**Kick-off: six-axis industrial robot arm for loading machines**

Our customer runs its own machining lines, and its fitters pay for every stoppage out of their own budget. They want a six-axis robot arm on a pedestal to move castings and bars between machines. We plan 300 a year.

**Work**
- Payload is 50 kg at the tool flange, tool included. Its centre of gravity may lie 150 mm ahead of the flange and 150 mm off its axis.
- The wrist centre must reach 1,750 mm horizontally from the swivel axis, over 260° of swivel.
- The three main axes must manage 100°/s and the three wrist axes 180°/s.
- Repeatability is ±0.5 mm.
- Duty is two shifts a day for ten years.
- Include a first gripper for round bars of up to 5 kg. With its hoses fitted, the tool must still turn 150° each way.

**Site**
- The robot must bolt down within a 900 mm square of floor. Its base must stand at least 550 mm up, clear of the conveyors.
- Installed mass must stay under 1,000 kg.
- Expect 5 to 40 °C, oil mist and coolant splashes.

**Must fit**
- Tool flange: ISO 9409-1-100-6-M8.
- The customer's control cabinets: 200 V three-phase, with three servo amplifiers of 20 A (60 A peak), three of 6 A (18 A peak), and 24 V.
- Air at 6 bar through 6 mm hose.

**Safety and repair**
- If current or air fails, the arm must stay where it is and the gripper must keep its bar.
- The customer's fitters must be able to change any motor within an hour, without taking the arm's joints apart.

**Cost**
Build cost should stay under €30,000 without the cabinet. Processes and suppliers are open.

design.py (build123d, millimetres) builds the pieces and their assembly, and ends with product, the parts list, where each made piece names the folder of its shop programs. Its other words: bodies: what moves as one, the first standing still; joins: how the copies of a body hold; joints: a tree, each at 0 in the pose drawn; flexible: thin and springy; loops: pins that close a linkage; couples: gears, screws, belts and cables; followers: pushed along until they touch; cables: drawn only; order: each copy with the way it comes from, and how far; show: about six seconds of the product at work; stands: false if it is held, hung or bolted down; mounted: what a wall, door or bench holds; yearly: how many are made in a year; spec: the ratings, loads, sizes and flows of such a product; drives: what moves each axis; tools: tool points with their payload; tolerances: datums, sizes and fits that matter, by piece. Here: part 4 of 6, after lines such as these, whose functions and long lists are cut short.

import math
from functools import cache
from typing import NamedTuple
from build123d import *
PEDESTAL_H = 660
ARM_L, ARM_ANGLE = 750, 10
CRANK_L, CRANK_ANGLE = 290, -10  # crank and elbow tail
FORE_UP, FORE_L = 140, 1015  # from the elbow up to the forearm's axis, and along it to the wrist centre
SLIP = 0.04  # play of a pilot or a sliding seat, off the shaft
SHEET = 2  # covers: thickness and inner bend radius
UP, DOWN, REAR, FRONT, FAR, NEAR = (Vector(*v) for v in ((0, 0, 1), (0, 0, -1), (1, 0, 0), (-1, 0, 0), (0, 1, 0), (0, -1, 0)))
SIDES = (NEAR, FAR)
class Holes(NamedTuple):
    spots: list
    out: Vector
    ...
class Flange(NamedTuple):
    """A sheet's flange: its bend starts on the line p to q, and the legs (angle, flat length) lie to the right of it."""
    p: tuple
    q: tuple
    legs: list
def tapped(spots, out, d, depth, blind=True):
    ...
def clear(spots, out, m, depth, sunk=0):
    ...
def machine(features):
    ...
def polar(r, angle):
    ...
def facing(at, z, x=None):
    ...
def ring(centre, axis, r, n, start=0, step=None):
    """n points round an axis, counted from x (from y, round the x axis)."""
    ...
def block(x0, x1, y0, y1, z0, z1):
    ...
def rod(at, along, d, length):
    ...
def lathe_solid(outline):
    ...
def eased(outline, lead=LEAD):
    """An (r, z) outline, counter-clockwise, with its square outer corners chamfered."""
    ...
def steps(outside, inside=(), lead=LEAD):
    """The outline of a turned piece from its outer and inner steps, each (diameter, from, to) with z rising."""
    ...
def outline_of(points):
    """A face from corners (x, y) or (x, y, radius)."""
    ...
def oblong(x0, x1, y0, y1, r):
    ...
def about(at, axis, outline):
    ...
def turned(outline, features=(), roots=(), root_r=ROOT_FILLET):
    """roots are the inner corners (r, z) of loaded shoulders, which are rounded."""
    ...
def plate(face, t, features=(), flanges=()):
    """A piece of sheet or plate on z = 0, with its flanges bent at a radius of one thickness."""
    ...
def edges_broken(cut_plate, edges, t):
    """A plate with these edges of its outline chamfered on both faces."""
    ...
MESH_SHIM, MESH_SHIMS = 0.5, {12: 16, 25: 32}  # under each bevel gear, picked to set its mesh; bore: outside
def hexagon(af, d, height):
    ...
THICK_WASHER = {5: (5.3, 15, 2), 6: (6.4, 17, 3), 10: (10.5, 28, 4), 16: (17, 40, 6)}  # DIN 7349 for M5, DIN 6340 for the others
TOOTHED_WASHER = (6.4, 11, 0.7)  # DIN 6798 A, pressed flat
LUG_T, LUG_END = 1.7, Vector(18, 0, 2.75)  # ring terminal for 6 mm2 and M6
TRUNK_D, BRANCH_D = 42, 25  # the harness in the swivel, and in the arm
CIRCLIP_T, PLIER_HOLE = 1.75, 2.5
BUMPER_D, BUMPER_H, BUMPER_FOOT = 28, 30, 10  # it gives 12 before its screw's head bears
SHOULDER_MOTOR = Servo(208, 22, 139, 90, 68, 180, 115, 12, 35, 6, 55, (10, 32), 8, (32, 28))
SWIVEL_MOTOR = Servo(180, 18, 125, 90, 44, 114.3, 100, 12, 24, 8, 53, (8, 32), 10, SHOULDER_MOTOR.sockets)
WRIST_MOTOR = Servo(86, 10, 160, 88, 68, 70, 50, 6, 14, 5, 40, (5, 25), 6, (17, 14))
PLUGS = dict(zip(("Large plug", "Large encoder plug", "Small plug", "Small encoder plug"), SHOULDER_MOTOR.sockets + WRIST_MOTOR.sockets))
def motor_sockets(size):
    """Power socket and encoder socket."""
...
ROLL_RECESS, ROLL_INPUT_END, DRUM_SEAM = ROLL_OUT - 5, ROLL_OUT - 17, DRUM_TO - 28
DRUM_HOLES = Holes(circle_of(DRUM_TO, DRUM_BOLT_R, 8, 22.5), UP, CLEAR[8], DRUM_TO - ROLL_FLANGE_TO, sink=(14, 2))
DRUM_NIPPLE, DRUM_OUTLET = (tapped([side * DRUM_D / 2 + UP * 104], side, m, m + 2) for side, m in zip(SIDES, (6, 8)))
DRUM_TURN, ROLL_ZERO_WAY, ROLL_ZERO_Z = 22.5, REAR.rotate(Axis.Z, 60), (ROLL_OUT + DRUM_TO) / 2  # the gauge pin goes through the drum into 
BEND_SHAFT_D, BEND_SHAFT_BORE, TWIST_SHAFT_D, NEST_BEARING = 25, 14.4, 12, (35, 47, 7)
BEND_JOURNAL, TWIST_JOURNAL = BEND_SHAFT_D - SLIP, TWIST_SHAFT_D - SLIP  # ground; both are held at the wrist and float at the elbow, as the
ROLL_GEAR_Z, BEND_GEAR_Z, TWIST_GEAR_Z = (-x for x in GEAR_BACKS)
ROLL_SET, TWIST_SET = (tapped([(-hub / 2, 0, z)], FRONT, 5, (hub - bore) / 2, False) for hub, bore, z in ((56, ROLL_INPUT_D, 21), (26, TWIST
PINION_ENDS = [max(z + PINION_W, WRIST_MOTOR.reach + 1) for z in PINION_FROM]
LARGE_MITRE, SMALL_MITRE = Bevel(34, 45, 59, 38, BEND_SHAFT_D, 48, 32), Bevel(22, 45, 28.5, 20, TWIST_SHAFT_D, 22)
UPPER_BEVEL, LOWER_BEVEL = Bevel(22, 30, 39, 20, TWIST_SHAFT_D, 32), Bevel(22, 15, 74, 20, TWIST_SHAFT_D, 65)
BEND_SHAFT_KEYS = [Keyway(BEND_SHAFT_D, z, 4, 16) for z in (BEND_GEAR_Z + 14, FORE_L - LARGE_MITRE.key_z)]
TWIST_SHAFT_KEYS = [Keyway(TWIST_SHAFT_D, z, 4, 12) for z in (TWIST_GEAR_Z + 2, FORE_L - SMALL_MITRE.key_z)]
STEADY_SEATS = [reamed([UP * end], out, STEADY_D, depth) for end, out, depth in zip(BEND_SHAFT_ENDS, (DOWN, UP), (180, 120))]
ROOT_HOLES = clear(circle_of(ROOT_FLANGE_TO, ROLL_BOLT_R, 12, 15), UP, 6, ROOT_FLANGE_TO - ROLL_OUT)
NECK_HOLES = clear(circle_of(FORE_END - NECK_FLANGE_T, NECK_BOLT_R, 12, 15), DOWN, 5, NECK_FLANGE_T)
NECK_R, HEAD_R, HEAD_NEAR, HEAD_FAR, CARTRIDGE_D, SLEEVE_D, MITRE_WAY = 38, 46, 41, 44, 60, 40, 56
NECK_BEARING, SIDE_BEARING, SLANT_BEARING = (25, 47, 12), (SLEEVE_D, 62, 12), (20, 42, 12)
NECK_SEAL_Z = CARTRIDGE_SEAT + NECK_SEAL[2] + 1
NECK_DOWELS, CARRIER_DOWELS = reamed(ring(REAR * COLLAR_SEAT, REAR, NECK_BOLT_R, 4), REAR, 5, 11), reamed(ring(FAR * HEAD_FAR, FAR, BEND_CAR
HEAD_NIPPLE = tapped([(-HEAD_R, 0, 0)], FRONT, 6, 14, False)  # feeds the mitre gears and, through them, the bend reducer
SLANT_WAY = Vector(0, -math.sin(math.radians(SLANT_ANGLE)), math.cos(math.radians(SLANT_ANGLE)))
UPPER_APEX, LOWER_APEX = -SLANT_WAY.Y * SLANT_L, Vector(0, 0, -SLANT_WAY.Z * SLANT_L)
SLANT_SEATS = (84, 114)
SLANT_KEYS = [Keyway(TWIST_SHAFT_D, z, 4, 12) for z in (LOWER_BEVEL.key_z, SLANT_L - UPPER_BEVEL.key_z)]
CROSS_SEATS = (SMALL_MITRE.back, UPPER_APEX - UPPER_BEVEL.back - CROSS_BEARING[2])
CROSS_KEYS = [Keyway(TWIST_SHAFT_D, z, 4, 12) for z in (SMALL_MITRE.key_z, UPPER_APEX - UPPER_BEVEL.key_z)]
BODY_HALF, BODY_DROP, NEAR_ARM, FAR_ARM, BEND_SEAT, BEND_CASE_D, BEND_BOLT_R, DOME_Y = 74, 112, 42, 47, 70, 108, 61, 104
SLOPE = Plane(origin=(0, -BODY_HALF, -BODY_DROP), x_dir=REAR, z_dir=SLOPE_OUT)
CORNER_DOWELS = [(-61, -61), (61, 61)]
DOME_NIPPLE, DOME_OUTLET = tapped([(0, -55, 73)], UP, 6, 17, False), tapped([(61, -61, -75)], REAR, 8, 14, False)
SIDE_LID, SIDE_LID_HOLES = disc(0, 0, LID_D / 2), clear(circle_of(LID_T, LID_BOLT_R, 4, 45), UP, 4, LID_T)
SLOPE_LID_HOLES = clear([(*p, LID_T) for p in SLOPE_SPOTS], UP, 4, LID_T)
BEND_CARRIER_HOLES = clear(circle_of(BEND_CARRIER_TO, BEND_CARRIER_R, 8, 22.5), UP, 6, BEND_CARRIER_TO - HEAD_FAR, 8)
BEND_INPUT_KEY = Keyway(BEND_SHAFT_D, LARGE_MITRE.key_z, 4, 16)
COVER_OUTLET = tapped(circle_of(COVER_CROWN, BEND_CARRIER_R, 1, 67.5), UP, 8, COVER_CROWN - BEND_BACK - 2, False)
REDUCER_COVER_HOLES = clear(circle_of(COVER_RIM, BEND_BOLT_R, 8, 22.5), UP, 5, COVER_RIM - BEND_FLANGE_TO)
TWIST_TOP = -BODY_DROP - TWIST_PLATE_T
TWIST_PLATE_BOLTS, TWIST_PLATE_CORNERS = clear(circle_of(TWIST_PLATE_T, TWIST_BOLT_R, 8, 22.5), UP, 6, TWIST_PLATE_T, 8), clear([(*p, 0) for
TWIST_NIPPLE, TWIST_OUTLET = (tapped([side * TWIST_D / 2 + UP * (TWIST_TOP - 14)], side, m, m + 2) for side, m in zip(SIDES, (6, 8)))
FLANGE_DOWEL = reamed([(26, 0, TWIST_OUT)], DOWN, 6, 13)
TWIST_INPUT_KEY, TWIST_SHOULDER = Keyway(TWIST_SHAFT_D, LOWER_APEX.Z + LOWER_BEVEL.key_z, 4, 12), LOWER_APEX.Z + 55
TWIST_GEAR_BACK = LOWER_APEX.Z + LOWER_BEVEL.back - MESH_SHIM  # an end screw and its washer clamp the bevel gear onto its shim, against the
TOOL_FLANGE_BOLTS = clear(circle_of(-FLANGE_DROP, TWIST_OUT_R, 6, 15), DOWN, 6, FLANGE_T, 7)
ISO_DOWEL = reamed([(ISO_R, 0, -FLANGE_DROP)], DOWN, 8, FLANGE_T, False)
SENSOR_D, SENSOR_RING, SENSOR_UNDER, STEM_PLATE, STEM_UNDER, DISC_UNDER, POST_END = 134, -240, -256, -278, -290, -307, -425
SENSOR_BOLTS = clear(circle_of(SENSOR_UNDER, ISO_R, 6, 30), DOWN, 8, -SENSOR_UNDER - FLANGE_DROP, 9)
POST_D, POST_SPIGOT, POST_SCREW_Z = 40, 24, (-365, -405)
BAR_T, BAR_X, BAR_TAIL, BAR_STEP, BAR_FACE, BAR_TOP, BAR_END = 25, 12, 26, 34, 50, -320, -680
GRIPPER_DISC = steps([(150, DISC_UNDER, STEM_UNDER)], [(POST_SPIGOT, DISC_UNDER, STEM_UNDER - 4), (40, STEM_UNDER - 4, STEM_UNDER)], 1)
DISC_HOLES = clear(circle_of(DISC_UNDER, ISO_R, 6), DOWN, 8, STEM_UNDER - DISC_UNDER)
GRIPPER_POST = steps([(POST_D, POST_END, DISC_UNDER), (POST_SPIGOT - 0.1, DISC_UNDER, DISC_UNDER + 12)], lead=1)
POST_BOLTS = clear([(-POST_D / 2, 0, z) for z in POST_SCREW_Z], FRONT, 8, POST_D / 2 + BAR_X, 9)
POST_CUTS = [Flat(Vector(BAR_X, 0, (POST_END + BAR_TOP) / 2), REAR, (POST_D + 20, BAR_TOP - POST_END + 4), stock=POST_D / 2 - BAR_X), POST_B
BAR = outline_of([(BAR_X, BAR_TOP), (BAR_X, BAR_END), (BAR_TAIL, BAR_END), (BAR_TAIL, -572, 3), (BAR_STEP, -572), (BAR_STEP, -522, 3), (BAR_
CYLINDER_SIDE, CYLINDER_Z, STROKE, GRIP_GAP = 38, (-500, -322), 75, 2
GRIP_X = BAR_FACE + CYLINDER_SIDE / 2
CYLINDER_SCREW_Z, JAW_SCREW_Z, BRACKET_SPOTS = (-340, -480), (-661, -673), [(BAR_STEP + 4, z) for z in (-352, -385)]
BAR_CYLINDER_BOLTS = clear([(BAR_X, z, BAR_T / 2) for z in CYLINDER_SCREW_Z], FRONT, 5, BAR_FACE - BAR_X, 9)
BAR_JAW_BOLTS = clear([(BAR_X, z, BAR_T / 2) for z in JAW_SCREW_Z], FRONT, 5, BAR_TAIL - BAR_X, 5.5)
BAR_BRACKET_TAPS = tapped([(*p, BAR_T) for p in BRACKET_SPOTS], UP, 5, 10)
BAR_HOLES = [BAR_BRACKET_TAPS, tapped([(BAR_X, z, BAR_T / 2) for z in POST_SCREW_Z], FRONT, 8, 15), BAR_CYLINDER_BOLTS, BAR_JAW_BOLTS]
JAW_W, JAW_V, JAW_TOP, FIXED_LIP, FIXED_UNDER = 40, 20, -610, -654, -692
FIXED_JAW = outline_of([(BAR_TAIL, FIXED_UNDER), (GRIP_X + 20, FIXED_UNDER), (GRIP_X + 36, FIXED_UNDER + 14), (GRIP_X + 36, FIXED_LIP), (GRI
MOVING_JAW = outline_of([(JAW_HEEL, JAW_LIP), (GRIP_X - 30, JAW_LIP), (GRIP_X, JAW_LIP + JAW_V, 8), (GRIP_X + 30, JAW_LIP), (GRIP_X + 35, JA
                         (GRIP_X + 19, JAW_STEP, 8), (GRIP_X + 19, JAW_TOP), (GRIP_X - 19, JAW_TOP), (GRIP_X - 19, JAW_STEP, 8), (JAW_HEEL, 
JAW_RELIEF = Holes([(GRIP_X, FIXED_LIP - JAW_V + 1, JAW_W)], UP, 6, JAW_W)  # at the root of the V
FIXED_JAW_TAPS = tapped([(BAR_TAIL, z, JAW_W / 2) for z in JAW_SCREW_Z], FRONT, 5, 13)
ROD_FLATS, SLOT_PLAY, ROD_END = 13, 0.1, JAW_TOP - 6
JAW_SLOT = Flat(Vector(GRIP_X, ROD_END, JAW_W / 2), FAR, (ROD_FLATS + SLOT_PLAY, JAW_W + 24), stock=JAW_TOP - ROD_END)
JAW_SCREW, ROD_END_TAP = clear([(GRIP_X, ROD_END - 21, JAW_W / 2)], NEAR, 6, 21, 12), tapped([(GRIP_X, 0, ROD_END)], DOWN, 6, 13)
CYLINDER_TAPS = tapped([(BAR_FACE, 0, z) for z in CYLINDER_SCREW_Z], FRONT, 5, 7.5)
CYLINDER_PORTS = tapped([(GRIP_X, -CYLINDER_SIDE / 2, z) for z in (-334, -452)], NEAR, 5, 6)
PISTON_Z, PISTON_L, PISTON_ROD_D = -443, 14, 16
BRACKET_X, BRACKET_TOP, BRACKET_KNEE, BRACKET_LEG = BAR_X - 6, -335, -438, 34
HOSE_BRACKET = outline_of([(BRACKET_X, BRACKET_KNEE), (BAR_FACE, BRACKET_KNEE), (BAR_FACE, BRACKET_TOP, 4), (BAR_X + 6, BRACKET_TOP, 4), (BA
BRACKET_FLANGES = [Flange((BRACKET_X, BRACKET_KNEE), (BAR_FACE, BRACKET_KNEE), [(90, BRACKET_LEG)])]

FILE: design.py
BRACKET_UNIONS = Holes([(x, BRACKET_KNEE - SHEET, 26) for x in (BRACKET_X + 10, BAR_FACE - 10)], FAR, UNION_D + 0.5, SHEET)
BRACKET_HOLES = [clear([(*p, SHEET) for p in BRACKET_SPOTS], UP, 5, SHEET), BRACKET_UNIONS]


def make_gripper_disc():
    return turned(GRIPPER_DISC, [DISC_HOLES])


def make_gripper_post():
    return turned(GRIPPER_POST, POST_CUTS)


def make_gripper_bar():
    return edges_broken(plate(BAR, BAR_T, BAR_HOLES), BAR.edges(), BAR_T)


def make_fixed_jaw():
    return plate(FIXED_JAW, JAW_W, [FIXED_JAW_TAPS, JAW_RELIEF])


def make_moving_jaw():
    return plate(MOVING_JAW, JAW_W, [JAW_SLOT, JAW_SCREW])


def make_hose_bracket():
    return plate(HOSE_BRACKET, SHEET, BRACKET_HOLES, BRACKET_FLANGES)


def piston(play, z0, z1):
    """The oval piston, which keeps the rod from turning, or its bore."""
    return Solid.extrude(Pos(GRIP_X, 0, z0) * oblong(-11 - play, 11 + play, -13 - play, 13 + play, 10 + play), UP * (z1 - z0))


def make_cylinder_body():
    half, floor = CYLINDER_SIDE / 2, PISTON_Z - GRIP_GAP
    with BuildPart() as body:
        extrude(Pos(GRIP_X, 0, CYLINDER_Z[0]) * oblong(-half, half, -half, half, 2), CYLINDER_Z[1] - CYLINDER_Z[0])
        add([piston(0.05, floor, floor + STROKE + PISTON_L), rod((GRIP_X, 0, CYLINDER_Z[0]), UP, PISTON_ROD_D + 0.1, 60), rod((GRIP_X, 0, floor - 9), UP, 18, 10), rod((GRIP_X, 0, floor), UP, 4, 113),
             *[rod(p, FAR, 2.5, half) for p in CYLINDER_PORTS.spots]], mode=Mode.SUBTRACT)
        machine([CYLINDER_TAPS, CYLINDER_PORTS, Holes([(GRIP_X + x, -half, z) for x, z in ((-11, -472), (11, -472), (11, -402))], NEAR, 4, 3, blind=True)])
    return body.part


def make_piston_rod():
    with BuildPart() as plunger:
        add(piston(0, PISTON_Z, PISTON_Z + PISTON_L))
        add(about((GRIP_X, 0, 0), UP, steps([(PISTON_ROD_D, ROD_END, PISTON_Z + 1)])))
        add([block(GRIP_X + a * (ROD_FLATS - SLIP) / 2, GRIP_X + a * PISTON_ROD_D, -PISTON_ROD_D, PISTON_ROD_D, ROD_END, JAW_TOP + 2) for a in (-1, 1)], mode=Mode.SUBTRACT)
        machine([ROD_END_TAP])
    return plunger.part


ELBOW_AXIS, ELBOW_REACH = 13, 21  # of a push-in elbow; a second socket stands as far again over the first


def push_in_elbow(sockets=1):
    top = sockets * ELBOW_AXIS
    with BuildPart() as fitting:
        add([hexagon(8, 2.5, 4), lathe_solid([(0, -4), (2, -4), (2.5, -3.5), (2.5, 4), (6.4, 4), (6.4, top + 5), (5, top + 6.4), (0, top + 6.4)])])
        if sockets > 1:  # throttle screw and its lock nut
            add([Pos(0, 0, top + 6.4) * hexagon(8, 3, 2.5), rod((0, 0, top + 5), UP, 5, 8)])
        with Locations(*[(0, 0, (k + 1) * ELBOW_AXIS) for k in range(sockets)]):
            add(about((0, 0, 0), REAR, eased([(0, 0), (6, 0), (6, ELBOW_REACH - 2.5), (5, ELBOW_REACH - 2.5), (5, ELBOW_REACH), (0, ELBOW_REACH)])))
            add(rod((-2, 0, 0), REAR, HOSE_D + 0.2, ELBOW_REACH + 2), mode=Mode.SUBTRACT)
        add(rod((0, 0, -4), UP, 2.5, top + 5), mode=Mode.SUBTRACT)
    return fitting.part


# ---------------------------------------------------------------- valve and hose boom, from the elbow's axis
VALVE_FOOT, VALVE_H = 8, 136
VALVE_HOLES = clear([(*p, VALVE_Z + VALVE_FOOT) for p in VALVE_SPOTS], UP, 5, VALVE_FOOT)
VALVE_OUTLETS = tapped([(VALVE_X - 16, VALVE_Y, VALVE_Z + z) for z in (30, 54)], FRONT, 5, 6)
VALVE_INLET = tapped([(VALVE_X + 16, VALVE_Y, VALVE_Z + 42)], REAR, 5, 6)
VALVE_LEAD = Vector(VALVE_X + 22, VALVE_Y, VALVE_Z + VALVE_H - 24)


def make_solenoid_valve():
    foot = Pos(VALVE_X, VALVE_Y, VALVE_Z)
    with BuildPart() as valve:
        extrude(foot * oblong(-18, 18, -27, 27, 3), VALVE_FOOT)
        extrude(foot * oblong(-16, 16, -11, 11, 1.5), 84)
        extrude(foot * oblong(-14, 14, -10, 10, 2), VALVE_H)  # coil
        add(foot * seam(oblong(-14, 14, -10, 10, 2), VALVE_H - 34), mode=Mode.SUBTRACT)
        add([rod(VALVE_LEAD, FRONT, 10, 10), foot * screw_head((0, -10, VALVE_H - 14), NEAR, 6)])
        machine([VALVE_HOLES, VALVE_OUTLETS, VALVE_INLET])
    return valve.part


FOOT_PLATE_T, MAST, MAST_X, MAST_Z, BOOM, BOOM_Z, BOOM_END, TUBE_WALL = 8, (32, 32), -47, (84, 640), (30, 20), 622, -1005, 2
BOOM_Y = BOOM_PAD_Y - FOOT_PLATE_T - MAST[1] / 2
MAST_L, BOOM_L = MAST_Z[1] - MAST_Z[0], MAST_X - MAST[0] / 2 - BOOM_END
BOOM_FOOT = oblong(*BOOM_PAD, 3)
BOOM_FOOT_HOLES = clear([(*p, FOOT_PLATE_T) for p in BOOM_SPOTS], UP, 8, FOOT_PLATE_T)
HANGER_HALF, HANGER_L, HANGER_LEG = 26, 60, 46
HANGER = outline_of([(BEND, -HANGER_HALF), (HANGER_L, -HANGER_HALF, 4), (HANGER_L, HANGER_HALF, 4), (BEND, HANGER_HALF)])
HANGER_FLANGES = [Flange((BEND, HANGER_HALF), (BEND, -HANGER_HALF), [(90, HANGER_LEG)])]
HANGER_UNIONS = Holes([(0, y, 34) for y in (-13, 13)], FRONT, UNION_D + 0.5, SHEET)
TAB_X, TAB_T, TIE_TAB = -850, 3, oblong(-30, 30, 0, 20, 2)
TIE_TAB_HOLES = Holes([(x, 11, TAB_T) for x in (-20, 0, 20)], UP, 8, TAB_T)
TIE_X, TIE_W, TIE_T, TIE_DROP = (-330, -470, -610, -750), 4.8, 1.2, 21.5


def band(inside):
    """A cable tie drawn tight round an outline, with its head toward -x."""
    x = inside.bounding_box().min.X
    with BuildPart() as tie:
        extrude(Face(inside.outer_wire().offset_2d(TIE_T), [inside.outer_wire()]), TIE_W, dir=UP)
        add(block(x - 5, x - TIE_T / 2, -4, 3, -1, TIE_W + 1))
    return tie.part


def make_cable_tie():
    """Round the boom and the three leads under it."""
    y, z = BOOM[0] / 2, BOOM[1] / 2
    return band(outline_of([(y, z, 4), (-y, z, 4), (-y, 3 - TIE_DROP, 4), (4 - y, -TIE_DROP, 4), (y - 4, -TIE_DROP, 4), (y, 3 - TIE_DROP, 4)]))


SENSOR_TIE_Z, GRIPPER_TIE_Z, TIED_Y = -202, -372, -SENSOR_D / 2 - 4


def make_sensor_tie():
    """Round the sensor and the three leads that come down from the boom."""
    r = SENSOR_D / 2
    with BuildSketch() as inside:
        with BuildLine():
            CenterArc((0, 0), r, -55, 290)
            FilletPolyline(polar(r, 235), (-10, TIED_Y - 4), (10, TIED_Y - 4), polar(r, -55), radius=4)
        make_face()
    return band(inside.face())


def make_gripper_tie():
    """Round post and cylinder."""
    r, x = POST_D / 2, BAR_FACE + CYLINDER_SIDE
    return band(outline_of([(-r, -r, r - 1), (x, -r, 2), (x, r, 2), (-r, r, r - 1)]))


def square_tube(w, h, length):
    with BuildPart() as tube:
        with BuildSketch():
            RectangleRounded(w, h, 2 * TUBE_WALL)
            RectangleRounded(w - 2 * TUBE_WALL, h - 2 * TUBE_WALL, TUBE_WALL, mode=Mode.SUBTRACT)
        extrude(amount=length)
    return tube.part


def make_boom_foot():
    return plate(BOOM_FOOT, FOOT_PLATE_T, [BOOM_FOOT_HOLES])


def make_boom_post():
    return square_tube(*MAST, MAST_L)


def make_boom_tube():
    return square_tube(*BOOM, BOOM_L)


def make_hose_hanger():
    return plate(HANGER, SHEET, [HANGER_UNIONS], HANGER_FLANGES)


def make_tie_tab():
    return plate(TIE_TAB, TAB_T, [TIE_TAB_HOLES])


AT_FEET = Pos(0, 0, PEDESTAL_H)
AT_SHOULDER = AT_FEET * Pos(SHOULDER)
AT_ARM, AT_CRANK = AT_SHOULDER * Rot(0, -ARM_ANGLE, 0), AT_SHOULDER * Rot(0, -CRANK_ANGLE, 0)
AT_ELBOW = AT_ARM * Pos(ARM_L, 0, 0) * Rot(0, ARM_ANGLE, 0)
AT_ROD = AT_CRANK * Pos(CRANK_L, ROD_Y, 0) * Rot(0, CRANK_ANGLE - ARM_ANGLE, 0)
AT_FORE = AT_ELBOW * facing((0, 0, FORE_UP), FRONT, UP)
AT_WRIST = AT_ELBOW * Pos(-FORE_L, 0, FORE_UP)
AT_SWIVEL_MOTOR = AT_FEET * facing(SWIVEL_MOTOR_AT, DOWN, REAR)  # its plugs are on the far side, clear of the trunk
AT_SHOULDER_MOTORS = [AT_SHOULDER * facing(side * BOSS_FACE, -side, REAR * side.Y) for side in SIDES]
AT_WRIST_MOTORS = [AT_ELBOW * facing(pad, FRONT, x) for pad, x in zip(MOTOR_PADS, (DOWN, FAR, FAR))]  # the near motor's sockets look inward, the others' up
AT_BOX = AT_FEET * facing((BASE_REAR + BOX_DEEP, 0, CONNECTOR_Z), FRONT, FAR)
AT_SWITCH = AT_FEET * Pos(0, 0, SHELF_Z + SHELF_T)
AT_BOARD = AT_FEET * facing((TURRET_REAR + STANDOFF_L, 0, BOARD_Z), REAR, FAR)
AT_TWIST_SHAFT = AT_FORE * Rot(0, 0, -90)
AT_CROSS, AT_SLANT, AT_BEND = AT_WRIST * facing((0, 0, 0), NEAR, DOWN), AT_WRIST * facing(LOWER_APEX, SLANT_WAY, REAR), AT_WRIST * facing((0, 0, 0), FAR)
AT_BAR = AT_WRIST * facing((0, BAR_T / 2, 0), NEAR)
AT_HANGER = AT_ELBOW * facing((BOOM_END, BOOM_Y, BOOM_Z - BOOM[1] / 2), DOWN)
PLUG_TURNS = (25, 45)  # the shoulder motors' plugs look back toward the hole in the cheek

# ---------------------------------------------------------------- copies, their joins and the steps that fit them
COPIES, JOINS = {}, []  # piece: [(body, place)]


def copies(piece, body, *places):
    known = COPIES.setdefault(piece, [])
    known += [(body, place) for place in places]
    return [f"{piece}-{len(known) - len(places) + k + 1}" for k in range(len(places))]


def placed(piece, shape):
    return [place * shape for _, place in COPIES[piece]]


def place_of(copy):
    piece, _, number = copy.rpartition("-")
    return COPIES[piece][int(number) - 1][1]


def axis_of(place):
    return Plane(place).z_dir


def join(names, others, how):
    JOINS.extend([a, b, how] for a in names for b in others)
    return names


def put(names, way=UP, travel=300):
    return {"put": names, "from": [round(v, 6) for v in way], "travel": travel}


def route(names, *moves):
    return {"put": names, "path": [[round(v, 3) for v in move] for move in moves]}


def aside(name, members, way=UP, travel=300, then=None):
    """A group that is built on the bench, and the step that brings it in."""
    return [{"group": name, "steps": members}, route(["@" + name], way * travel, then) if then else put(["@" + name], way, travel)]


def along(piece, body, *places, travel=100, way=1):
    """A step for copies that come in along their own axis."""
    return put(copies(piece, body, *places), axis_of(places[0]) * way, travel)


def screws(size, body, frame, holes, lift=0, travel=120):
    return along(size, body, *[frame * head for head in holes.heads(lift)], travel=travel)


def sidelong(size, body, frame, holes, back, lift=0):
    """Screws of a circle that has something over it: each comes in from the side, then along its axis."""
    heads = [(frame * head, Vector(head.position.X, head.position.Y)) for head in holes.heads(lift)]
    return [route(copies(size, body, head), axis_of(head) * back, (frame * Pos(out.normalized() * 250)).position - frame.position) for head, out in heads]


def bearing(name, place, inner_body, inner_seat, outer_body, outer_seat, inner_fit="press", outer_fit="press"):
    """A ring that is glued sits in retaining compound; one without a seat's name is a push fit."""
    return join(copies(f"{name} inner ring", inner_body, place), inner_seat, inner_fit) + join(copies(f"{name} outer ring", outer_body, place), outer_seat, outer_fit)


def pressed(piece, body, seat, *places, travel=60, way=1):
    return put(join(copies(piece, body, *places), seat, "press"), axis_of(places[0]) * way, travel)


def dowels(length, body, frame, holes, seat):
    """Pressed in to 1 off their holes' ends."""
    return pressed(f"Dowel {holes.d}x{length}", body, seat, *[frame * head for head in holes.heads(1 - holes.depth)], travel=holes.depth + 5)


def diamond_pins(body, frame, holes, seat, centre=(0, 0, 0)):
    """Pressed in as far as their collars, with their lands across the radius from the pilot's centre."""
    radii = [(Vector(p) - Vector(centre)).project_to_plane(Plane(origin=(0, 0, 0), z_dir=holes.out)) for p in holes.spots]
    return pressed(f"Diamond pin {holes.d}", body, seat, *[frame * facing(p, holes.out, radius) for p, radius in zip(holes.spots, radii)], travel=holes.depth + 5)


def outlet(body, frame, port):
    return screws("Set screw M8x8", body, frame, port, -0.5, 30)


def keyed(name, body, frame, keyway):
    return along(name, body, frame * keyway.place(), travel=30)


def grub(size, body, frame, hole, shaft, length):
    """A set screw with its tip on the shaft."""
    return along(size, body, frame * facing((-shaft / 2 - length, 0, Vector(hole.spots[0]).Z), FRONT), travel=30)


def servo(name, size, body, rotor, frame, turn=0):
    """The motor as it is bought, and the key in its shaft."""
    shaft = frame * Rot(0, 0, turn)
    parts = [copy for part in ("housing", "brake", "encoder") for copy in copies(f"{name} {part}", body, frame)] + copies(f"{name} rotor", rotor, shaft)
    return [put(parts), keyed("Key {}x{}".format(*size.keyway), rotor, shaft, size.key())]


def plugs(name, size, body, frame, turns=(0, 0), number=0, way_out=()):
    housing = [f"{name} housing-{number or len(COPIES[name + ' housing'])}"]
    places = [frame * socket * Rot(0, 0, turn) for socket, turn in zip(motor_sockets(size), turns)]
    return [route(join(copies(plug, body, place), housing, "press"), axis_of(place) * 25, *way_out) for plug, place in zip((plug for plug, d in PLUGS.items() if d in size.sockets), places)]


def pinion(name, size, body, shaft, end, screw):
    m = size.end_screw
    return [along(name, body, shaft), along(f"Thick washer M{m}", body, shaft * Pos(0, 0, end)), along(screw, body, shaft * Pos(0, 0, end + THICK_WASHER[m][2]))]


def panel_fitting(name, nut, body, places):
    return [along(name, body, *places, travel=60), along(nut, body, *[place * facing((0, 0, -SHEET), DOWN) for place in places], travel=30)]


def bumpers(body, frame, taps):
    return [along("Bumper", body, *[frame * head for head in taps.heads()], travel=40), screws("Screw M8x25", body, frame, taps, BUMPER_FOOT, 60)]


def clinch(m, body, frame, features, sheet):
    return [put(join(copies(f"Clinch nut M{m}", body, *heads), sheet, "press"), axis_of(heads[0]), 8) for holes in features for heads in [[frame * head for head in holes.heads()]]]


def clamp_harness(body, frame, saddle):
    return [along(f"Cable clamp {saddle.d}", body, frame * saddle.place, travel=20), screws("Screw M5x10", body, frame, saddle.screws(), travel=20)]

def pedestal_steps():
    upright = Pos(0, WEB_T / 2, FLOOR_T) * Rot(90, 0, 0)
    floor, top = copies("Floor plate", "base", Location()), copies("Top plate", "base", AT_FEET * Pos(0, 0, -TOP_T))
    long, short = copies("Long web", "base", Rot(0, 0, 45) * upright), copies("Short web", "base", *[Rot(0, 0, a) * upright for a in (135, -45)])
    join(long + short, floor + top, "weld")
    join(short, long, "weld")
    return [put(floor), put(long), put(short, UP, 700), put(top), put(join(copies("Tie mount", "base", *[AT_FEET * facing((x, -TOP_SIDE / 2, -TOP_T / 2), NEAR) for x in TIE_MOUNT_X]), top, "glue"), NEAR, 30)]


def swivel_steps():
    reducer = [put(copies("Swivel reducer case", "turret", AT_FEET) + copies("Swivel reducer carrier", "base", AT_FEET) + copies("Swivel reducer input", "swivel input", AT_FEET)),
               along("Swivel gear", "swivel input", AT_FEET), screws("Screw M6x20", "swivel input", AT_FEET, SWIVEL_GEAR_HOLES)]
    swivel = [along("Turret", "turret", AT_FEET), pressed("Tube seal", "turret", ["Turret-1"], AT_FEET * facing(UP * (FLOOR_UNDER + TUBE_SEAL[2]), DOWN), travel=120),
              *aside("swivel reducer", reducer, DOWN), screws("Screw M10x40", "turret", AT_FEET, SWIVEL_CASE_HOLES),
              put(copies("Base", "base", AT_FEET), DOWN), screws("Screw M12x40", "base", AT_FEET, DECK_HOLES), put(copies("Cable tube", "base", AT_FEET), DOWN), screws("Screw M5x16", "base", AT_FEET, CABLE_TUBE_HOLES),
              screws("Grease nipple", "turret", AT_FEET, SWIVEL_NIPPLE), outlet("turret", AT_FEET, SWIVEL_OUTLET), *[step for taps in (*ARM_STOP_TAPS, CRANK_STOP_TAP) for step in bumpers("turret", AT_FEET, taps)]]
    level = AT_FEET * Pos(0, 0, BAY_CLAMP_Z)
    bracket = copies("Bay bracket", "base", level)
    bay = [put(bracket), *clinch(5, "base", level, [BAY_BRACKET_NUTS], bracket), *clamp_harness("base", AT_FEET, BASE_SADDLE)]
    upright = AT_FEET * facing((STAY_X - STAY_T, 0, 0), REAR)
    stay = copies("Harness stay", "turret", upright)
    harness = [*aside("stay", [put(stay), *clinch(5, "turret", upright, [STAY_NUTS], stay)]), screws("Screw M5x10", "turret", AT_FEET, STAY_TAPS, STAY_T),
               *[step for saddle in STAY_SADDLES for step in clamp_harness("turret", AT_FEET, saddle)], *aside("bay clamp", bay, REAR, 100), screws("Screw M6x12", "base", AT_FEET, BAY_TAPS, BAY_BRACKET_T)]
    motor = [*servo("Swivel motor", SWIVEL_MOTOR, "turret", "swivel rotor", AT_SWIVEL_MOTOR, 90), *pinion("Swivel pinion", SWIVEL_MOTOR, "swivel rotor", AT_SWIVEL_MOTOR * Rot(0, 0, 90), SWIVEL_PINION_TO, "Screw M10x25")]
    return [put(join(copies("Dowel 8x40", "base", *[AT_FEET * Pos(*p, -20) for p in FOOT_DOWELS]), ["Top plate-1"], "press")), *aside("swivel", swivel),
            *sidelong("Washer M20", "base", AT_FEET, FOOT_HOLES, 10), *sidelong("Screw M20x55", "base", AT_FEET, FOOT_HOLES, 60, 3), *harness,
            *aside("swivel motor", motor, UP, 700), screws("Screw M12x35", "turret", AT_SWIVEL_MOTOR, SWIVEL_MOTOR.bolts(), travel=250), *plugs("Swivel motor", SWIVEL_MOTOR, "turret", AT_SWIVEL_MOTOR, (-90, -90), way_out=(REAR * 125, NEAR * 90, UP * 400))]


def pin_plate_at(frame, pin, angle):
    return frame * facing((pin[0], PIN_PLATE_Y, pin[1]), NEAR, ring((0, 0, 0), NEAR, 1, 1, angle)[0])


AT_PINS = [pin_plate_at(AT_CRANK, CRANK_PIN, CRANK_PLATE_ANGLE), pin_plate_at(AT_ELBOW, TAIL_PIN, TAIL_PLATE_ANGLE)]


def pin_steps(body, place, seat):
    back = place * facing(UP * (PIN_PLATE_Y - PIN_BACK_Y), DOWN)
    return [pressed("Rod pin", body, seat, place), along("Thick washer M16", body, back), along("Screw M16x55", body, back * Pos(0, 0, THICK_WASHER[16][2]), travel=150)]


def shoulder_steps():
    """The parallelogram is closed on the bench and lowered between the cheeks, where the reducers take it up."""
    arm, crank = copies("Lower arm", "lower arm", AT_ARM), copies("Crank", "crank", AT_CRANK)
    hub = [put(crank), *pin_steps("crank", AT_PINS[0], crank), put(bearing("Support bearing", AT_SHOULDER * facing(FAR * (1 - ARM_HALF), FAR), "crank", crank, "lower arm", arm, outer_fit="glue"), FAR)]
    linkage = [put(arm), *clamp_harness("lower arm", AT_ARM, ARM_SADDLE), along("Arm cover", "lower arm", AT_ARM * Pos(0, 0, COVER_Z - COVER_T), way=-1), screws("Screw M5x10", "lower arm", AT_ARM, ARM_COVER_TAPS, COVER_T),
               *bumpers("lower arm", AT_ARM, ARM_BUMPER_TAPS), *elbow_steps(), *aside("crank", hub, NEAR), *rod_steps()]
    out = aside("linkage", linkage, UP, 500)
    for side, link, frame, motor, hub_dowels, case_dowels in zip(SIDES, ("crank", "lower arm"), (AT_CRANK, AT_ARM), AT_SHOULDER_MOTORS, HUB_DOWELS, CASE_DOWELS):
        seat, rotor = facing(side * CASE_SEAT, -side), f"{link} rotor"
        cover = AT_SHOULDER * facing(side * (CASE_SEAT + CASE_FLANGE_T), side, FRONT * side.Y)
        drive = [*servo("Shoulder motor", SHOULDER_MOTOR, "turret", rotor, motor), along("Shoulder reducer input", rotor, motor), along("Screw M8x40", rotor, motor * Pos(0, 0, INPUT_END))]
        motor_plate = copies("Motor plate", "turret", cover)
        lid = [put(motor_plate), along("Plate O-ring", "turret", cover * Pos(0, 0, 0.8), way=-1), pressed("Input seal", "turret", motor_plate, cover * facing(UP * INPUT_SEAL_Z, DOWN)),
               screws("Grease nipple", "turret", cover, PLATE_NIPPLE), outlet("turret", cover, PLATE_OUTLET), *[screws("Set screw M6x6", "turret", cover, plug, -0.5) for plug in PLATE_PLUGS]]
        out += [along("Cheek grommet", "turret", AT_FEET * facing((LEAD_HOLE[0], side.Y * (CHEEK_OUT - TURRET_WALL), LEAD_HOLE[1]), side), travel=30),
                diamond_pins(link, frame, hub_dowels, [f"{link.capitalize()}-1"]), diamond_pins("turret", AT_FEET, case_dowels, ["Turret-1"], SHOULDER),
                put(copies("Shoulder reducer case", "turret", AT_SHOULDER * seat) + copies("Shoulder reducer output", link, frame * seat), side),
                screws("Screw M10x40", "turret", AT_SHOULDER * seat, CASE_BOLTS), screws("Screw M12x90", link, frame * seat, CARRIER_HOLES, travel=200),
                *aside(f"{link} motor plate", lid, side), screws("Screw M10x60", "turret", cover, PLATE_HOLES), *aside(f"{link} motor", drive, side),
                screws("Screw M12x40", "turret", motor, SHOULDER_MOTOR.bolts(), travel=250), *plugs("Shoulder motor", SHOULDER_MOTOR, "turret", motor, [-side.Y * turn for turn in PLUG_TURNS])]
    return out


def mesh_shim(size, body, place, way=-1):
    return along(f"Mesh shim {size.bore}", body, place, way=way, travel=60)


def bevel_steps(name, size, body, frame, key_frame, keyway, shaft, gear_body=None, shim_way=-1):
    gear_body = gear_body or body
    return [mesh_shim(size, body, frame * Pos(0, 0, size.back - MESH_SHIM), shim_way), keyed(f"Key 4x{keyway.length}", body, key_frame, keyway),
            along(name, gear_body, frame, way=-1, travel=60), grub("Set screw M4x4", gear_body, frame, size.set_screw(), shaft, 4)]


def wrist_steps():
    """The wrist housing with both long shafts, and all that it carries as far as the tool flange."""
    neck, upper_apex = AT_WRIST * facing((0, 0, 0), REAR, UP), AT_WRIST * Pos(0, -UPPER_APEX, 0)
    housing, cartridge, sleeve = copies("Wrist housing", "forearm", AT_WRIST), copies("Bearing cartridge", "forearm", neck), copies("Cross sleeve", "forearm", AT_CROSS)
    body, bend_shaft, twist_shaft = copies("Bending body", "wrist", AT_WRIST), copies("Bend shaft", "bend shaft", AT_FORE), copies("Twist shaft", "twist shaft", AT_TWIST_SHAFT)
    cross_shaft, slant_shaft = copies("Cross shaft", "cross shaft", AT_CROSS), copies("Slant shaft", "slant shaft", AT_SLANT)
    outer = [put(bend_shaft), *[pressed("Shaft steady", "bend shaft", bend_shaft, AT_FORE * seat.heads(-seat.depth)[0], travel=seat.depth + 10) for seat in STEADY_SEATS],
             *bevel_steps("Large mitre gear", LARGE_MITRE, "bend shaft", neck, AT_FORE, BEND_SHAFT_KEYS[1], BEND_JOURNAL)]
    inner = [put(twist_shaft), put(bearing("Small bearing", neck * Pos(0, 0, SMALL_MITRE.back), "twist shaft", twist_shaft, "bend shaft", ["Large mitre gear-1"], "glue"), FRONT),
             *bevel_steps("Small mitre gear", SMALL_MITRE, "twist shaft", AT_WRIST * facing((0, 0, 0), REAR, NEAR), AT_TWIST_SHAFT, TWIST_SHAFT_KEYS[1], TWIST_JOURNAL)]
    shafts = [put(cartridge), pressed("Neck seal", "forearm", cartridge, neck * facing(UP * NECK_SEAL_Z, DOWN)),
              *[put(bearing("Neck bearing", neck * Pos(0, 0, LARGE_MITRE.back + k * NECK_BEARING[2]), "bend shaft", bend_shaft, "forearm", cartridge, "glue"), FRONT, 60) for k in (1, 0)],
              along("Circlip 47", "forearm", neck * Pos(0, 0, LARGE_MITRE.back - CIRCLIP_T), way=-1), *aside("bend shaft", outer, FRONT, 1100), *aside("twist shaft", inner, FRONT, 1150)]
    near_shim, near_key, *near_bevel = bevel_steps("Upper bevel gear", UPPER_BEVEL, "cross shaft", upper_apex * facing((0, 0, 0), FAR, DOWN), AT_CROSS, CROSS_KEYS[1], TWIST_JOURNAL, "cross bevel", 1)
    cross = [put(join(sleeve, housing, "press")), put(bearing("Side bearing", AT_CROSS * Pos(0, 0, HEAD_NEAR), "forearm", sleeve, "wrist", body), FAR),
             *[put(bearing("Cross bearing", AT_CROSS * Pos(0, 0, z), "cross shaft", cross_shaft, "forearm", sleeve, "glue", "glue"), way) for z, way in zip(CROSS_SEATS, (FAR, NEAR))],
             *aside("keyed shaft", [put(cross_shaft), near_key, near_shim], NEAR),
             *bevel_steps("Small mitre gear", SMALL_MITRE, "cross shaft", AT_CROSS, AT_CROSS, CROSS_KEYS[0], TWIST_JOURNAL), *near_bevel]
    slant = [put(slant_shaft), *[put(bearing("Slant bearing", AT_SLANT * Pos(0, 0, z), "slant shaft", slant_shaft, "wrist", body), SLANT_WAY * way) for z, way in zip(SLANT_SEATS, (-1, 1))],
             *bevel_steps("Upper bevel gear", UPPER_BEVEL, "slant shaft", upper_apex * facing((0, 0, 0), -SLANT_WAY, REAR), AT_SLANT, SLANT_KEYS[1], TWIST_JOURNAL),
             *bevel_steps("Lower bevel gear", LOWER_BEVEL, "slant shaft", AT_SLANT, AT_SLANT, SLANT_KEYS[0], TWIST_JOURNAL)]
    feed = [along("Bend reducer input", "bend input", AT_BEND), *bevel_steps("Large mitre gear", LARGE_MITRE, "bend input", AT_BEND, AT_BEND, BEND_INPUT_KEY, BEND_SHAFT_D)]
    bend = [put(copies("Bend reducer case", "wrist", AT_BEND) + copies("Bend reducer carrier", "forearm", AT_BEND)), *aside("bend input", feed, NEAR, 100)]
    square, twist_input = AT_WRIST * Pos(0, 0, TWIST_TOP), AT_WRIST * Rot(0, 0, -90)
    twist = [put(copies("Twist reducer case", "wrist", AT_WRIST) + copies("Twist reducer output", "flange", AT_WRIST) + copies("Twist reducer input", "twist input", twist_input)),
             mesh_shim(LOWER_BEVEL, "twist input", twist_input * Pos(0, 0, TWIST_SHOULDER), 1), outlet("wrist", AT_WRIST, TWIST_OUTLET),
             keyed("Key 4x12", "twist input", twist_input, TWIST_INPUT_KEY), along("Lower bevel gear", "twist input", twist_input * Pos(LOWER_APEX)), grub("Set screw M4x4", "twist input", twist_input * Pos(LOWER_APEX), LOWER_BEVEL.set_screw(), TWIST_SHAFT_D, 4),
             along("Thick washer M5", "twist input", twist_input * Pos(0, 0, TWIST_GEAR_BACK)), along("Screw M5x12", "twist input", twist_input * Pos(0, 0, TWIST_GEAR_BACK + THICK_WASHER[5][2])),
             along("Twist plate", "wrist", square), screws("Screw M6x20", "wrist", square, TWIST_PLATE_BOLTS), screws("Grease nipple", "wrist", AT_WRIST, TWIST_NIPPLE)]
    flange = copies("Tool flange", "flange", AT_WRIST)  # both its pins are pressed in on the bench, so that no bearing takes the force
    pinned = [put(flange), diamond_pins("flange", AT_WRIST, FLANGE_DOWEL._replace(out=UP), flange), diamond_pins("flange", AT_WRIST, ISO_DOWEL, flange)]
    lid, slope = AT_WRIST * facing(NEAR * DOME_Y, NEAR), AT_WRIST * SLOPE.location
    return [put(housing), dowels(24, "forearm", AT_WRIST, NECK_DOWELS, housing), *aside("long shafts", shafts, REAR), put(body, FRONT), *aside("cross shaft", cross, NEAR, 150), *aside("slant shaft", slant, -SLANT_WAY, 160),
            along("Circlip 42", "wrist", AT_SLANT * Pos(0, 0, SLANT_SEATS[0] - CIRCLIP_T), way=-1), diamond_pins("forearm", AT_WRIST, CARRIER_DOWELS, housing),
            *aside("bend reducer", bend, FAR, 150), screws("Screw M6x55", "forearm", AT_BEND, BEND_CARRIER_HOLES), along("Reducer cover", "wrist", AT_BEND), screws("Screw M5x30", "wrist", AT_BEND, REDUCER_COVER_HOLES),
            *aside("twist reducer", twist, -SLANT_WAY, 7, DOWN * 120), screws("Screw M6x30", "wrist", square, TWIST_PLATE_CORNERS), put(join(copies("Dowel 5x24", "wrist", *[square * Pos(*p, 0) for p in CORNER_DOWELS]), body, "press"), DOWN, 100),
            along("Side lid", "wrist", lid), screws("Pan screw M4x8", "wrist", lid, SIDE_LID_HOLES), along("Slope lid", "wrist", slope), screws("Pan screw M4x8", "wrist", slope, SLOPE_LID_HOLES),
            screws("Grease nipple", "wrist", AT_WRIST, DOME_NIPPLE), outlet("wrist", AT_WRIST, DOME_OUTLET), screws("Grease nipple", "forearm", AT_WRIST, HEAD_NIPPLE), outlet("wrist", AT_BEND, COVER_OUTLET),
            *aside("tool flange", pinned, DOWN, 100), screws("Screw M6x20", "flange", AT_WRIST, TOOL_FLANGE_BOLTS)]


def in_mesh(gear, gear_teeth, motor, pinion_teeth):
    """How far a pinion is turned on its motor for its teeth to lie in the gear's gaps."""
    to_pinion, to_gear = (math.degrees(math.atan2(p.Y, p.X)) for p in ((gear.inverse() * motor).position, (motor.inverse() * gear).position))
    return (to_gear + (to_pinion * gear_teeth - 180) / pinion_teeth) % (360 / pinion_teeth)


def upper_arm_steps():
    housing, roll_gear, bend_gear = copies("Elbow housing", "elbow", AT_ELBOW), copies("Roll gear", "roll input", AT_FORE), copies("Bend gear", "bend gear", AT_FORE)
    gears = [put(roll_gear), put(bearing("Nest bearing", AT_FORE * Pos(0, 0, ROLL_GEAR_Z), "bend gear", bend_gear, "roll input", roll_gear, "glue"), REAR), put(bend_gear, REAR)]
    drum = AT_FORE * Rot(0, 0, -DRUM_TURN)
    reducer = [put(copies("Roll reducer case", "elbow", drum) + copies("Roll reducer output", "forearm", AT_FORE) + copies("Roll reducer input", "roll input", AT_FORE)),
               pressed("Roll seal", "forearm", ["Roll reducer output-1"], AT_FORE * facing(UP * ROLL_RECESS, DOWN), way=-1),
               along("Roll drum", "elbow", drum), screws("Grease nipple", "elbow", drum, DRUM_NIPPLE), outlet("elbow", drum, DRUM_OUTLET)]
    wrist, forearm = wrist_steps(), copies("Forearm", "forearm", AT_FORE)
    pinned = [put(forearm), diamond_pins("forearm", AT_FORE, ROLL_DOWEL._replace(out=DOWN), forearm)]
    fore = [*wrist, *aside("pinned forearm", pinned, REAR, 1000), *sidelong("Screw M5x30", "forearm", AT_FORE, NECK_HOLES, 35),
            *aside("roll reducer", reducer, REAR), *sidelong("Screw M6x30", "forearm", AT_FORE, ROOT_HOLES, 35),
            keyed("Key 5x20", "roll input", AT_FORE, ROLL_INPUT_KEY), keyed("Key 4x16", "bend shaft", AT_FORE, BEND_SHAFT_KEYS[0]), *aside("nested gears", gears, REAR, 150),
            grub("Set screw M5x6", "roll input", AT_FORE, ROLL_SET, ROLL_INPUT_D, 6),
            keyed("Key 4x12", "twist shaft", AT_TWIST_SHAFT, TWIST_SHAFT_KEYS[0]), along("Twist gear", "twist gear", AT_TWIST_SHAFT, way=-1), grub("Set screw M5x6", "twist gear", AT_TWIST_SHAFT, TWIST_SET, TWIST_JOURNAL, 6)]
    spigot = AT_FORE * Pos(0, 0, -SPIGOT_X - SPIGOT_BEARING[2])
    out = [put(housing), *pin_steps("elbow", AT_PINS[1], housing), *clamp_harness("elbow", AT_ELBOW, TAIL_SADDLE), *aside("forearm", fore, FRONT), *sidelong("Screw M8x90", "elbow", drum, DRUM_HOLES, 95),
           put(bearing("Small bearing", spigot, "twist shaft", ["Twist shaft-1"], "elbow", [], "glue"), REAR),
           put(join(copies("End cap", "elbow", AT_FORE * Pos(0, 0, -SPIGOT_END)), housing, "press"), REAR), screws("Grease nipple", "elbow", AT_ELBOW, GEARBOX_NIPPLE), outlet("elbow", AT_ELBOW, GEARBOX_OUTLET)]
    for k, (axis, motor, gear, end, length) in enumerate(zip(("roll", "bend", "twist"), AT_WRIST_MOTORS, (AT_FORE, AT_FORE, AT_TWIST_SHAFT), PINION_ENDS, (35, 25, 16))):
        rotor, turn = f"{axis} rotor", in_mesh(gear, WRIST_TEETH[k], motor, WRIST_PINION_TEETH[k])
        drive = [*servo("Wrist motor", WRIST_MOTOR, "elbow", rotor, motor, turn), *pinion(f"{axis.title()} pinion", WRIST_MOTOR, rotor, motor * Rot(0, 0, turn), end, f"Screw M6x{length}")]
        out += [*aside(f"{axis} motor", drive, REAR, 400), screws("Screw M6x20", "elbow", motor, WRIST_MOTOR.bolts(), travel=300)]
    out += [step for k, motor in enumerate(AT_WRIST_MOTORS, 1) for step in plugs("Wrist motor", WRIST_MOTOR, "elbow", motor, number=k)]
    return out


def pivot_bearings(name, seal, place, seal_z, body, holder, pin_body):
    """A taper roller bearing and the seal outside it."""
    return [put(bearing(name, place, pin_body, [], body, holder), axis_of(place), 60), pressed(seal, body, holder, place * facing(UP * seal_z, DOWN), way=-1)]


def elbow_steps():
    upper = upper_arm_steps()
    near, far = caps = [AT_ARM * facing(REAR * ARM_L, side) for side in SIDES]
    for cap in caps:
        upper += pivot_bearings("Elbow bearing", "Elbow seal", cap * Pos(0, 0, ELBOW_CUP_Y), LUG_HALF - ELBOW_CUP_Y, "elbow", ["Elbow housing-1"], "lower arm")
    return [*aside("upper arm", upper, Vector(0.766, 0, 0.643), 400), along("Elbow cap", "lower arm", near, travel=260),
            *aside("far cap", [along("Axle cap", "lower arm", far), along("Shim ring", "lower arm", far * Pos(0, 0, AXLE_END), way=-1)], FAR, 100), along("Screw M20x55", "lower arm", far * Pos(0, 0, FORK_OUT)),
            *[screws(f"Screw M{m}x20", "lower arm", cap, holes) for cap in caps for (m, *_), holes in zip(CAP_SCREWS, CAP_HOLES)]]


def rod_steps():
    """The rod slides onto both pins at once; collar, shim and plate close each end."""
    link, ends = [put(copies("Link rod", "link rod", AT_ROD))], []
    for x, body, pin in zip((0, ARM_L), ("crank", "elbow"), AT_PINS):
        for side in SIDES:
            link += pivot_bearings("Rod bearing", "Rod seal", AT_ROD * facing(REAR * x + side * ROD_RIB, side), ROD_EYE_HALF - ROD_RIB, "link rod", ["Link rod-1"], body)
        ends += [along("Pin collar", body, pin), along("Pin shim", body, pin * Pos(0, 0, -PIN_SHIM[2])), along("Pin plate", body, pin),
                 screws("Screw M5x16", body, pin, PIN_PLATE_HOLES[1]), screws("Screw M6x20", body, pin, PIN_PLATE_HOLES[0])]
    return [*aside("link rod", link, NEAR, 120), *ends]

def fitting_steps():
    """Boxes, board, switch, stops and lifting eyes."""
    hood, block_at = AT_FEET * facing((BASE_REAR + BOX_DEEP - HOOD_LAP, 0, CONNECTOR_Z + BOX_HALF_H + SHEET), DOWN, FAR), AT_FEET * facing(FAR * STOP_HALF, NEAR)
    panel, stud = copies("Connector box", "base", AT_BOX), AT_BOX * Pos(EARTH_STUD.spots[0])
    box = [put(panel), *clinch(4, "base", AT_BOX, [*HOOD_NUTS, BOX_TOP_NUTS], panel), put(join(copies("Clinch stud", "base", stud), panel, "press"), REAR, 30),
           *panel_fitting("Power receptacle", "Lock nut M63", "base", [AT_BOX * facing(POWER, DOWN)]), *panel_fitting("Receptacle", "Lock nut M40", "base", [AT_BOX * facing(SIGNAL, DOWN)]),
           screws("Pan screw M4x8", "base", AT_BOX, BOX_TOP_NUTS._replace(out=NEAR), SHEET, 30), *panel_fitting("Hose union", "Lock nut M12", "base", [AT_BOX * facing(UNION_SPOT, DOWN)]),
           *panel_fitting("Cable gland", "Lock nut M16", "base", [AT_BOX * facing(GLAND_SPOT, DOWN)]), along("Earth lug", "base", stud * Pos(0, 0, SHEET), travel=30),
           along("Toothed washer", "base", stud * Pos(0, 0, SHEET + LUG_T), travel=30), along("Nut M6", "base", stud * Pos(0, 0, SHEET + LUG_T + TOOTHED_WASHER[2]), travel=30)]
    earth = [along("Earth lug", "base", AT_FEET * facing(EARTH_TAP.spots[0], REAR, NEAR)), screws("Toothed washer", "base", AT_FEET, EARTH_TAP, LUG_T), screws("Screw M6x12", "base", AT_FEET, EARTH_TAP, LUG_T + TOOTHED_WASHER[2])]
    under = AT_FEET * Pos(0, 0, BATTERY_UNDER)
    floor = copies("Box floor", "turret", under)
    tray = [put(floor), *clinch(4, "turret", under, BOX_FLOOR_NUTS, floor)]
    for name, side in zip(("Near box side", "Far box side"), SIDES):
        place, (*nuts, _, low_holes) = AT_FEET * facing(side * BATTERY_HALF, -side), battery_side(side.Y)[1]
        sheet = copies(name, "turret", place)
        tray += [*aside(name.lower(), [put(sheet), *clinch(4, "turret", place, nuts, sheet)], side), screws("Pan screw M4x8", "turret", place, low_holes, travel=30)]
    guard = AT_FEET * Pos(0, 0, GUARD_Z)
    dog = [along("Stop guard", "turret", guard), along("Zone dog", "turret", guard * Pos(0, 0, -DOG_H), way=-1), screws("Screw M5x10", "turret", guard, DOG_HOLES)]
    shelf = [along("Switch shelf", "base", AT_FEET * Pos(0, 0, SHELF_Z)), along("Shelf spacer", "base", *[AT_SWITCH * Pos(p.X, p.Y) for p in SHELF_SPOTS])]
    cover, cam = AT_FEET * facing((BATTERY_BOX[1][0], 0, BATTERY_BOX[1][1]), FRONT, UP), AT_FEET * Rot(0, 0, CAM_ANGLE) * Pos(0, 0, CAM_Z)
    return [*earth, *aside("connector box", box, REAR, 150), screws("Screw M6x12", "base", AT_FEET, CONNECTOR_TAPS, SHEET), put(copies("Connector hood", "base", hood), REAR), *[screws("Pan screw M4x8", "base", hood, holes, travel=30) for holes in HOOD_HOLES],
            *aside("switch shelf", shelf, NEAR, 200), along("Countersunk screw M12x60", "base", *[AT_FEET * Pos(p) for p in SHELF_SPOTS]), along("Nut M12", "base", *[AT_FEET * facing((p.X, p.Y, SHELF_Z), DOWN) for p in SHELF_SPOTS], travel=30),
            put(copies("Limit switch", "base", AT_SWITCH) + copies("Switch lever", "switch lever", AT_SWITCH), NEAR), screws("Screw M5x40", "base", AT_SWITCH, SWITCH_HOLES),
            dowels(40, "turret", AT_FEET, STOP_DOWELS, ["Turret-1"]), put(copies("Stop block", "turret", block_at), FRONT, 100), screws("Screw M10x40", "turret", block_at, STOP_BOLTS),
            *[step for taps in STOP_TAPS for step in bumpers("turret", block_at, taps)],
            *aside("guard", dog, FRONT, 100), screws("Screw M6x12", "turret", AT_FEET, GUARD_TAPS, GUARD_T), *bumpers("turret", AT_FEET, FRONT_BUMPER_TAP),
            put(copies("Switch cam", "turret", cam), REAR.rotate(Axis.Z, CAM_ANGLE), 150), *[screws("Screw M6x12", "turret", cam, holes) for holes in CAM_HOLES],
            screws("Standoff", "turret", AT_FEET, BOARD_TAPS), along("Battery board", "turret", AT_BOARD), screws("Pan screw M3x6", "turret", AT_BOARD, BOARD_HOLES),
            *aside("battery box", tray, REAR, 150), screws("Pan screw M5x10", "turret", AT_FEET, BOX_TAPS, SHEET, 200),
            put(copies("Box cover", "turret", cover), REAR, 150), *[screws("Pan screw M4x8", "turret", cover, holes, travel=30) for holes in battery_cover()[1]],
            along("Lifting eye", "turret", *[AT_FEET * head * Rot(0, 0, turn) for head, turn in zip(EYE_TAPS.heads(), EYE_TURNS)])]


def air_elbows(body, frame, ports, turns):
    return [along("Push-in elbow", body, frame * head * Rot(0, 0, turn), travel=30) for head, turn in zip(ports.heads(), turns)]


def tool_steps():
    jaws, bracket = AT_WRIST * facing((0, JAW_W / 2, 0), NEAR), AT_BAR * Pos(0, 0, BAR_T)
    disc_, post = copies("Gripper disc", "flange", AT_WRIST), copies("Gripper post", "flange", AT_WRIST)
    cylinder = [put(copies("Cylinder body", "flange", AT_WRIST) + copies("Piston rod", "jaw", AT_WRIST)), put(copies("Moving jaw", "jaw", jaws), DOWN), screws("Screw M6x20", "jaw", jaws, JAW_SCREW),
                *[along(name, "flange", AT_WRIST * port * Rot(0, 0, turn), travel=30) for name, port, turn in zip(("Check valve", "Throttle elbow"), CYLINDER_PORTS.heads(), (10, 25))]]
    bar = [put(copies("Gripper bar", "flange", AT_BAR)), *aside("cylinder", cylinder, REAR), screws("Screw M5x35", "flange", AT_BAR, BAR_CYLINDER_BOLTS),
           put(copies("Fixed jaw", "flange", jaws), REAR), screws("Screw M5x20", "flange", AT_BAR, BAR_JAW_BOLTS)]
    unions = [put(copies("Hose bracket", "flange", bracket)), *panel_fitting("Hose union", "Lock nut M12", "flange", [bracket * head for head in BRACKET_UNIONS.heads()])]
    return [put([copy for part in ("body", "ring", "stem") for copy in copies(f"Sensor {part}", "flange", AT_WRIST)], DOWN), screws("Screw M8x70", "flange", AT_WRIST, SENSOR_BOLTS, travel=150),
            *aside("adapter", [put(disc_), put(join(post, disc_, "weld"), DOWN)], DOWN, 100), screws("Screw M8x25", "flange", AT_WRIST, DISC_HOLES, travel=200),
            *aside("gripper", bar, DOWN, 150), screws("Screw M8x35", "flange", AT_WRIST, POST_BOLTS), *aside("hose bracket", unions, NEAR, 100), screws("Screw M5x10", "flange", AT_BAR, BAR_BRACKET_TAPS, SHEET)]


def boom_steps():
    pad = AT_ELBOW * facing((0, BOOM_PAD_Y, 0), NEAR)
    foot, post = copies("Boom foot", "elbow", pad), copies("Boom post", "elbow", AT_ELBOW * Pos(MAST_X, BOOM_Y, MAST_Z[0]))
    tube, hanger = copies("Boom tube", "elbow", AT_ELBOW * facing((BOOM_END, BOOM_Y, BOOM_Z), REAR)), copies("Hose hanger", "elbow", AT_HANGER)
    tab = copies("Tie tab", "elbow", AT_ELBOW * facing((TAB_X, BOOM_Y + TAB_T / 2, BOOM_Z + BOOM[1] / 2), NEAR))
    boom = [put(post), put(join(foot, post, "weld"), FAR), put(join(tube, post, "weld"), FRONT), put(join(hanger, tube, "weld"), DOWN), put(join(tab, tube, "weld")),
            *panel_fitting("Hose union", "Lock nut M12", "elbow", [AT_HANGER * head for head in HANGER_UNIONS.heads()])]
    valve = [along("Solenoid valve", "elbow", AT_ELBOW), *air_elbows("elbow", AT_ELBOW, VALVE_OUTLETS, (180, 180)), *air_elbows("elbow", AT_ELBOW, VALVE_INLET, (180,))]
    return [*aside("valve", valve), screws("Screw M5x16", "elbow", AT_ELBOW, VALVE_HOLES, travel=150), *aside("boom", boom, NEAR), screws("Screw M8x20", "elbow", pad, BOOM_FOOT_HOLES),
            {"put": join(copies("Cable tie", "elbow", *[AT_ELBOW * facing((x, BOOM_Y, BOOM_Z), REAR) for x in TIE_X]), tube, "tie"), "in_place": "tied"},
            *[{"put": join(copies(name, "flange", AT_WRIST * Pos(0, 0, z)), [held], "tie"), "in_place": "tied"} for name, z, held in (("Sensor tie", SENSOR_TIE_Z, "Sensor body-1"), ("Gripper tie", GRIPPER_TIE_Z, "Gripper post-1"))]]


ORDER = pedestal_steps() + swivel_steps() + shoulder_steps() + fitting_steps() + tool_steps() + boom_steps()


# ---------------------------------------------------------------- harness
# The controller's cabinet gives every rail; its two leads plug into the receptacles under the hood, which differ in size and key.
#   200 V three-phase from six amplifiers, fused in the cabinet: power receptacle, one lead to each motor's power plug.
#     J1 to J3, 20 A rated and 60 A peak: 6 mm2 on 9 poles of 73 A. J4 to J6, 6 A and 18 A: 1 mm2 on 9 poles of 23 A.
#     The cores are insulated for 90 C: six circuits in the cable tube at 40 C may carry 23 A and 7.5 A each.
#   Earth: a core of each of these leads to its motor's frame (6 poles of 23 A), and leads of 6 mm2 to the base and to the connector box, on bare metal (2 poles of 73 A).
#   24 V 4 A from the brake relays: a pair in each of the same leads (12 poles of 7.5 A); a brake falls in without current.
#   Thermal protectors, 24 V: a second pair in each, to the amplifier's input (12 poles of 7.5 A). That makes 50 poles.
#   5 V 1 A and six data pairs: signal receptacle, trunk to the battery board, one lead from there to each encoder; the board's 3.6 V cell keeps the counts.
#   24 V 0.5 A: signal receptacle, three cores to the valve's two coils (outputs) and two to the collision sensor (an input).
#   Stop chain, 24 V, two channels: signal receptacle (23 of its poles in all), four cores to the limit switch. It, the sensor and the cabinet's stop button drop the drives' contactor.
#   Air, 6 bar: union in the panel, hose to the valve, two hoses over the boom to the cylinder. Without current the valve stays as it is;
#     without air the check valve on the cylinder keeps the jaws shut, since only pressure on the opening side lifts it.
# A large plug's shell is split: its wired insert, 30 across, comes out and passes the cable tube and the cheek's grommet.
def on(body, frame, *points):
    return [(body, (frame * Pos(p)).position) for p in points]


def cable(d, finish, *runs):
    points = [point for run in runs for point in run]
    spots = [p for _, p in points]
    ways = [(b - a) / (b - a).dot(b - a) for a, b in zip(spots, spots[1:])]  # the sum of two is the tangent of an arc through three points
    return {"d": d, "finish": finish, "through": [[body, tuple(p), tuple((u + v).normalized())] for (body, p), u, v in zip(points, ways[:1] + ways, ways + ways[-1:])]}


def into_plug(copy, body, straight=12):
    end = plug_outlet(PLUGS[copy.rpartition("-")[0]])
    return on(body, place_of(copy), end + REAR * straight, end)


def lane(run, u, v):
    """One lead of a bundle, u and v off the bundle's middle line."""
    spots, side, lead = [p for _, p in run], FAR, []
    for (body, p), before, after in zip(run, spots[:1] + spots, spots[1:] + spots[-1:]):
        way = sum(((b - a) / (b - a).dot(b - a) for a, b in ((before, p), (p, after)) if a != b), Vector()).normalized()
        side = (side - way * side.dot(way)).normalized()
        lead.append((body, p + side * u + side.cross(way) * v))
    return lead


# The trunk's leads are made for 180 degrees of twist a metre, and lie loose for 1 m between its two clamps: in a loop under the deck, up the axis and over an arch in the well.
# The branch has a loop in the well, which pays out over the arm's hub as J2 goes forward, and one under the elbow.
ARCH_R, ARCH_Z = (STAY_X + TRUNK_D / 2) / 2, 368
TRUNK = (on("base", AT_FEET, *BASE_SADDLE.middle(16, 0, -16), (196, 12, 35), (150, 60, 27), (100, 122, 24), (42, 130, 24), (4, 84, 24), (0, 38, 25), (0, 7, 48), (0, -1, 86), (0, 0, 130))
         + on("turret", AT_FEET, (0, 0, 230), (0, 0, 310), *ring((ARCH_R, 0, ARCH_Z), FAR, ARCH_R, 5, 180, -45), *STAY_SADDLES[0].middle(16, 0, -10)))
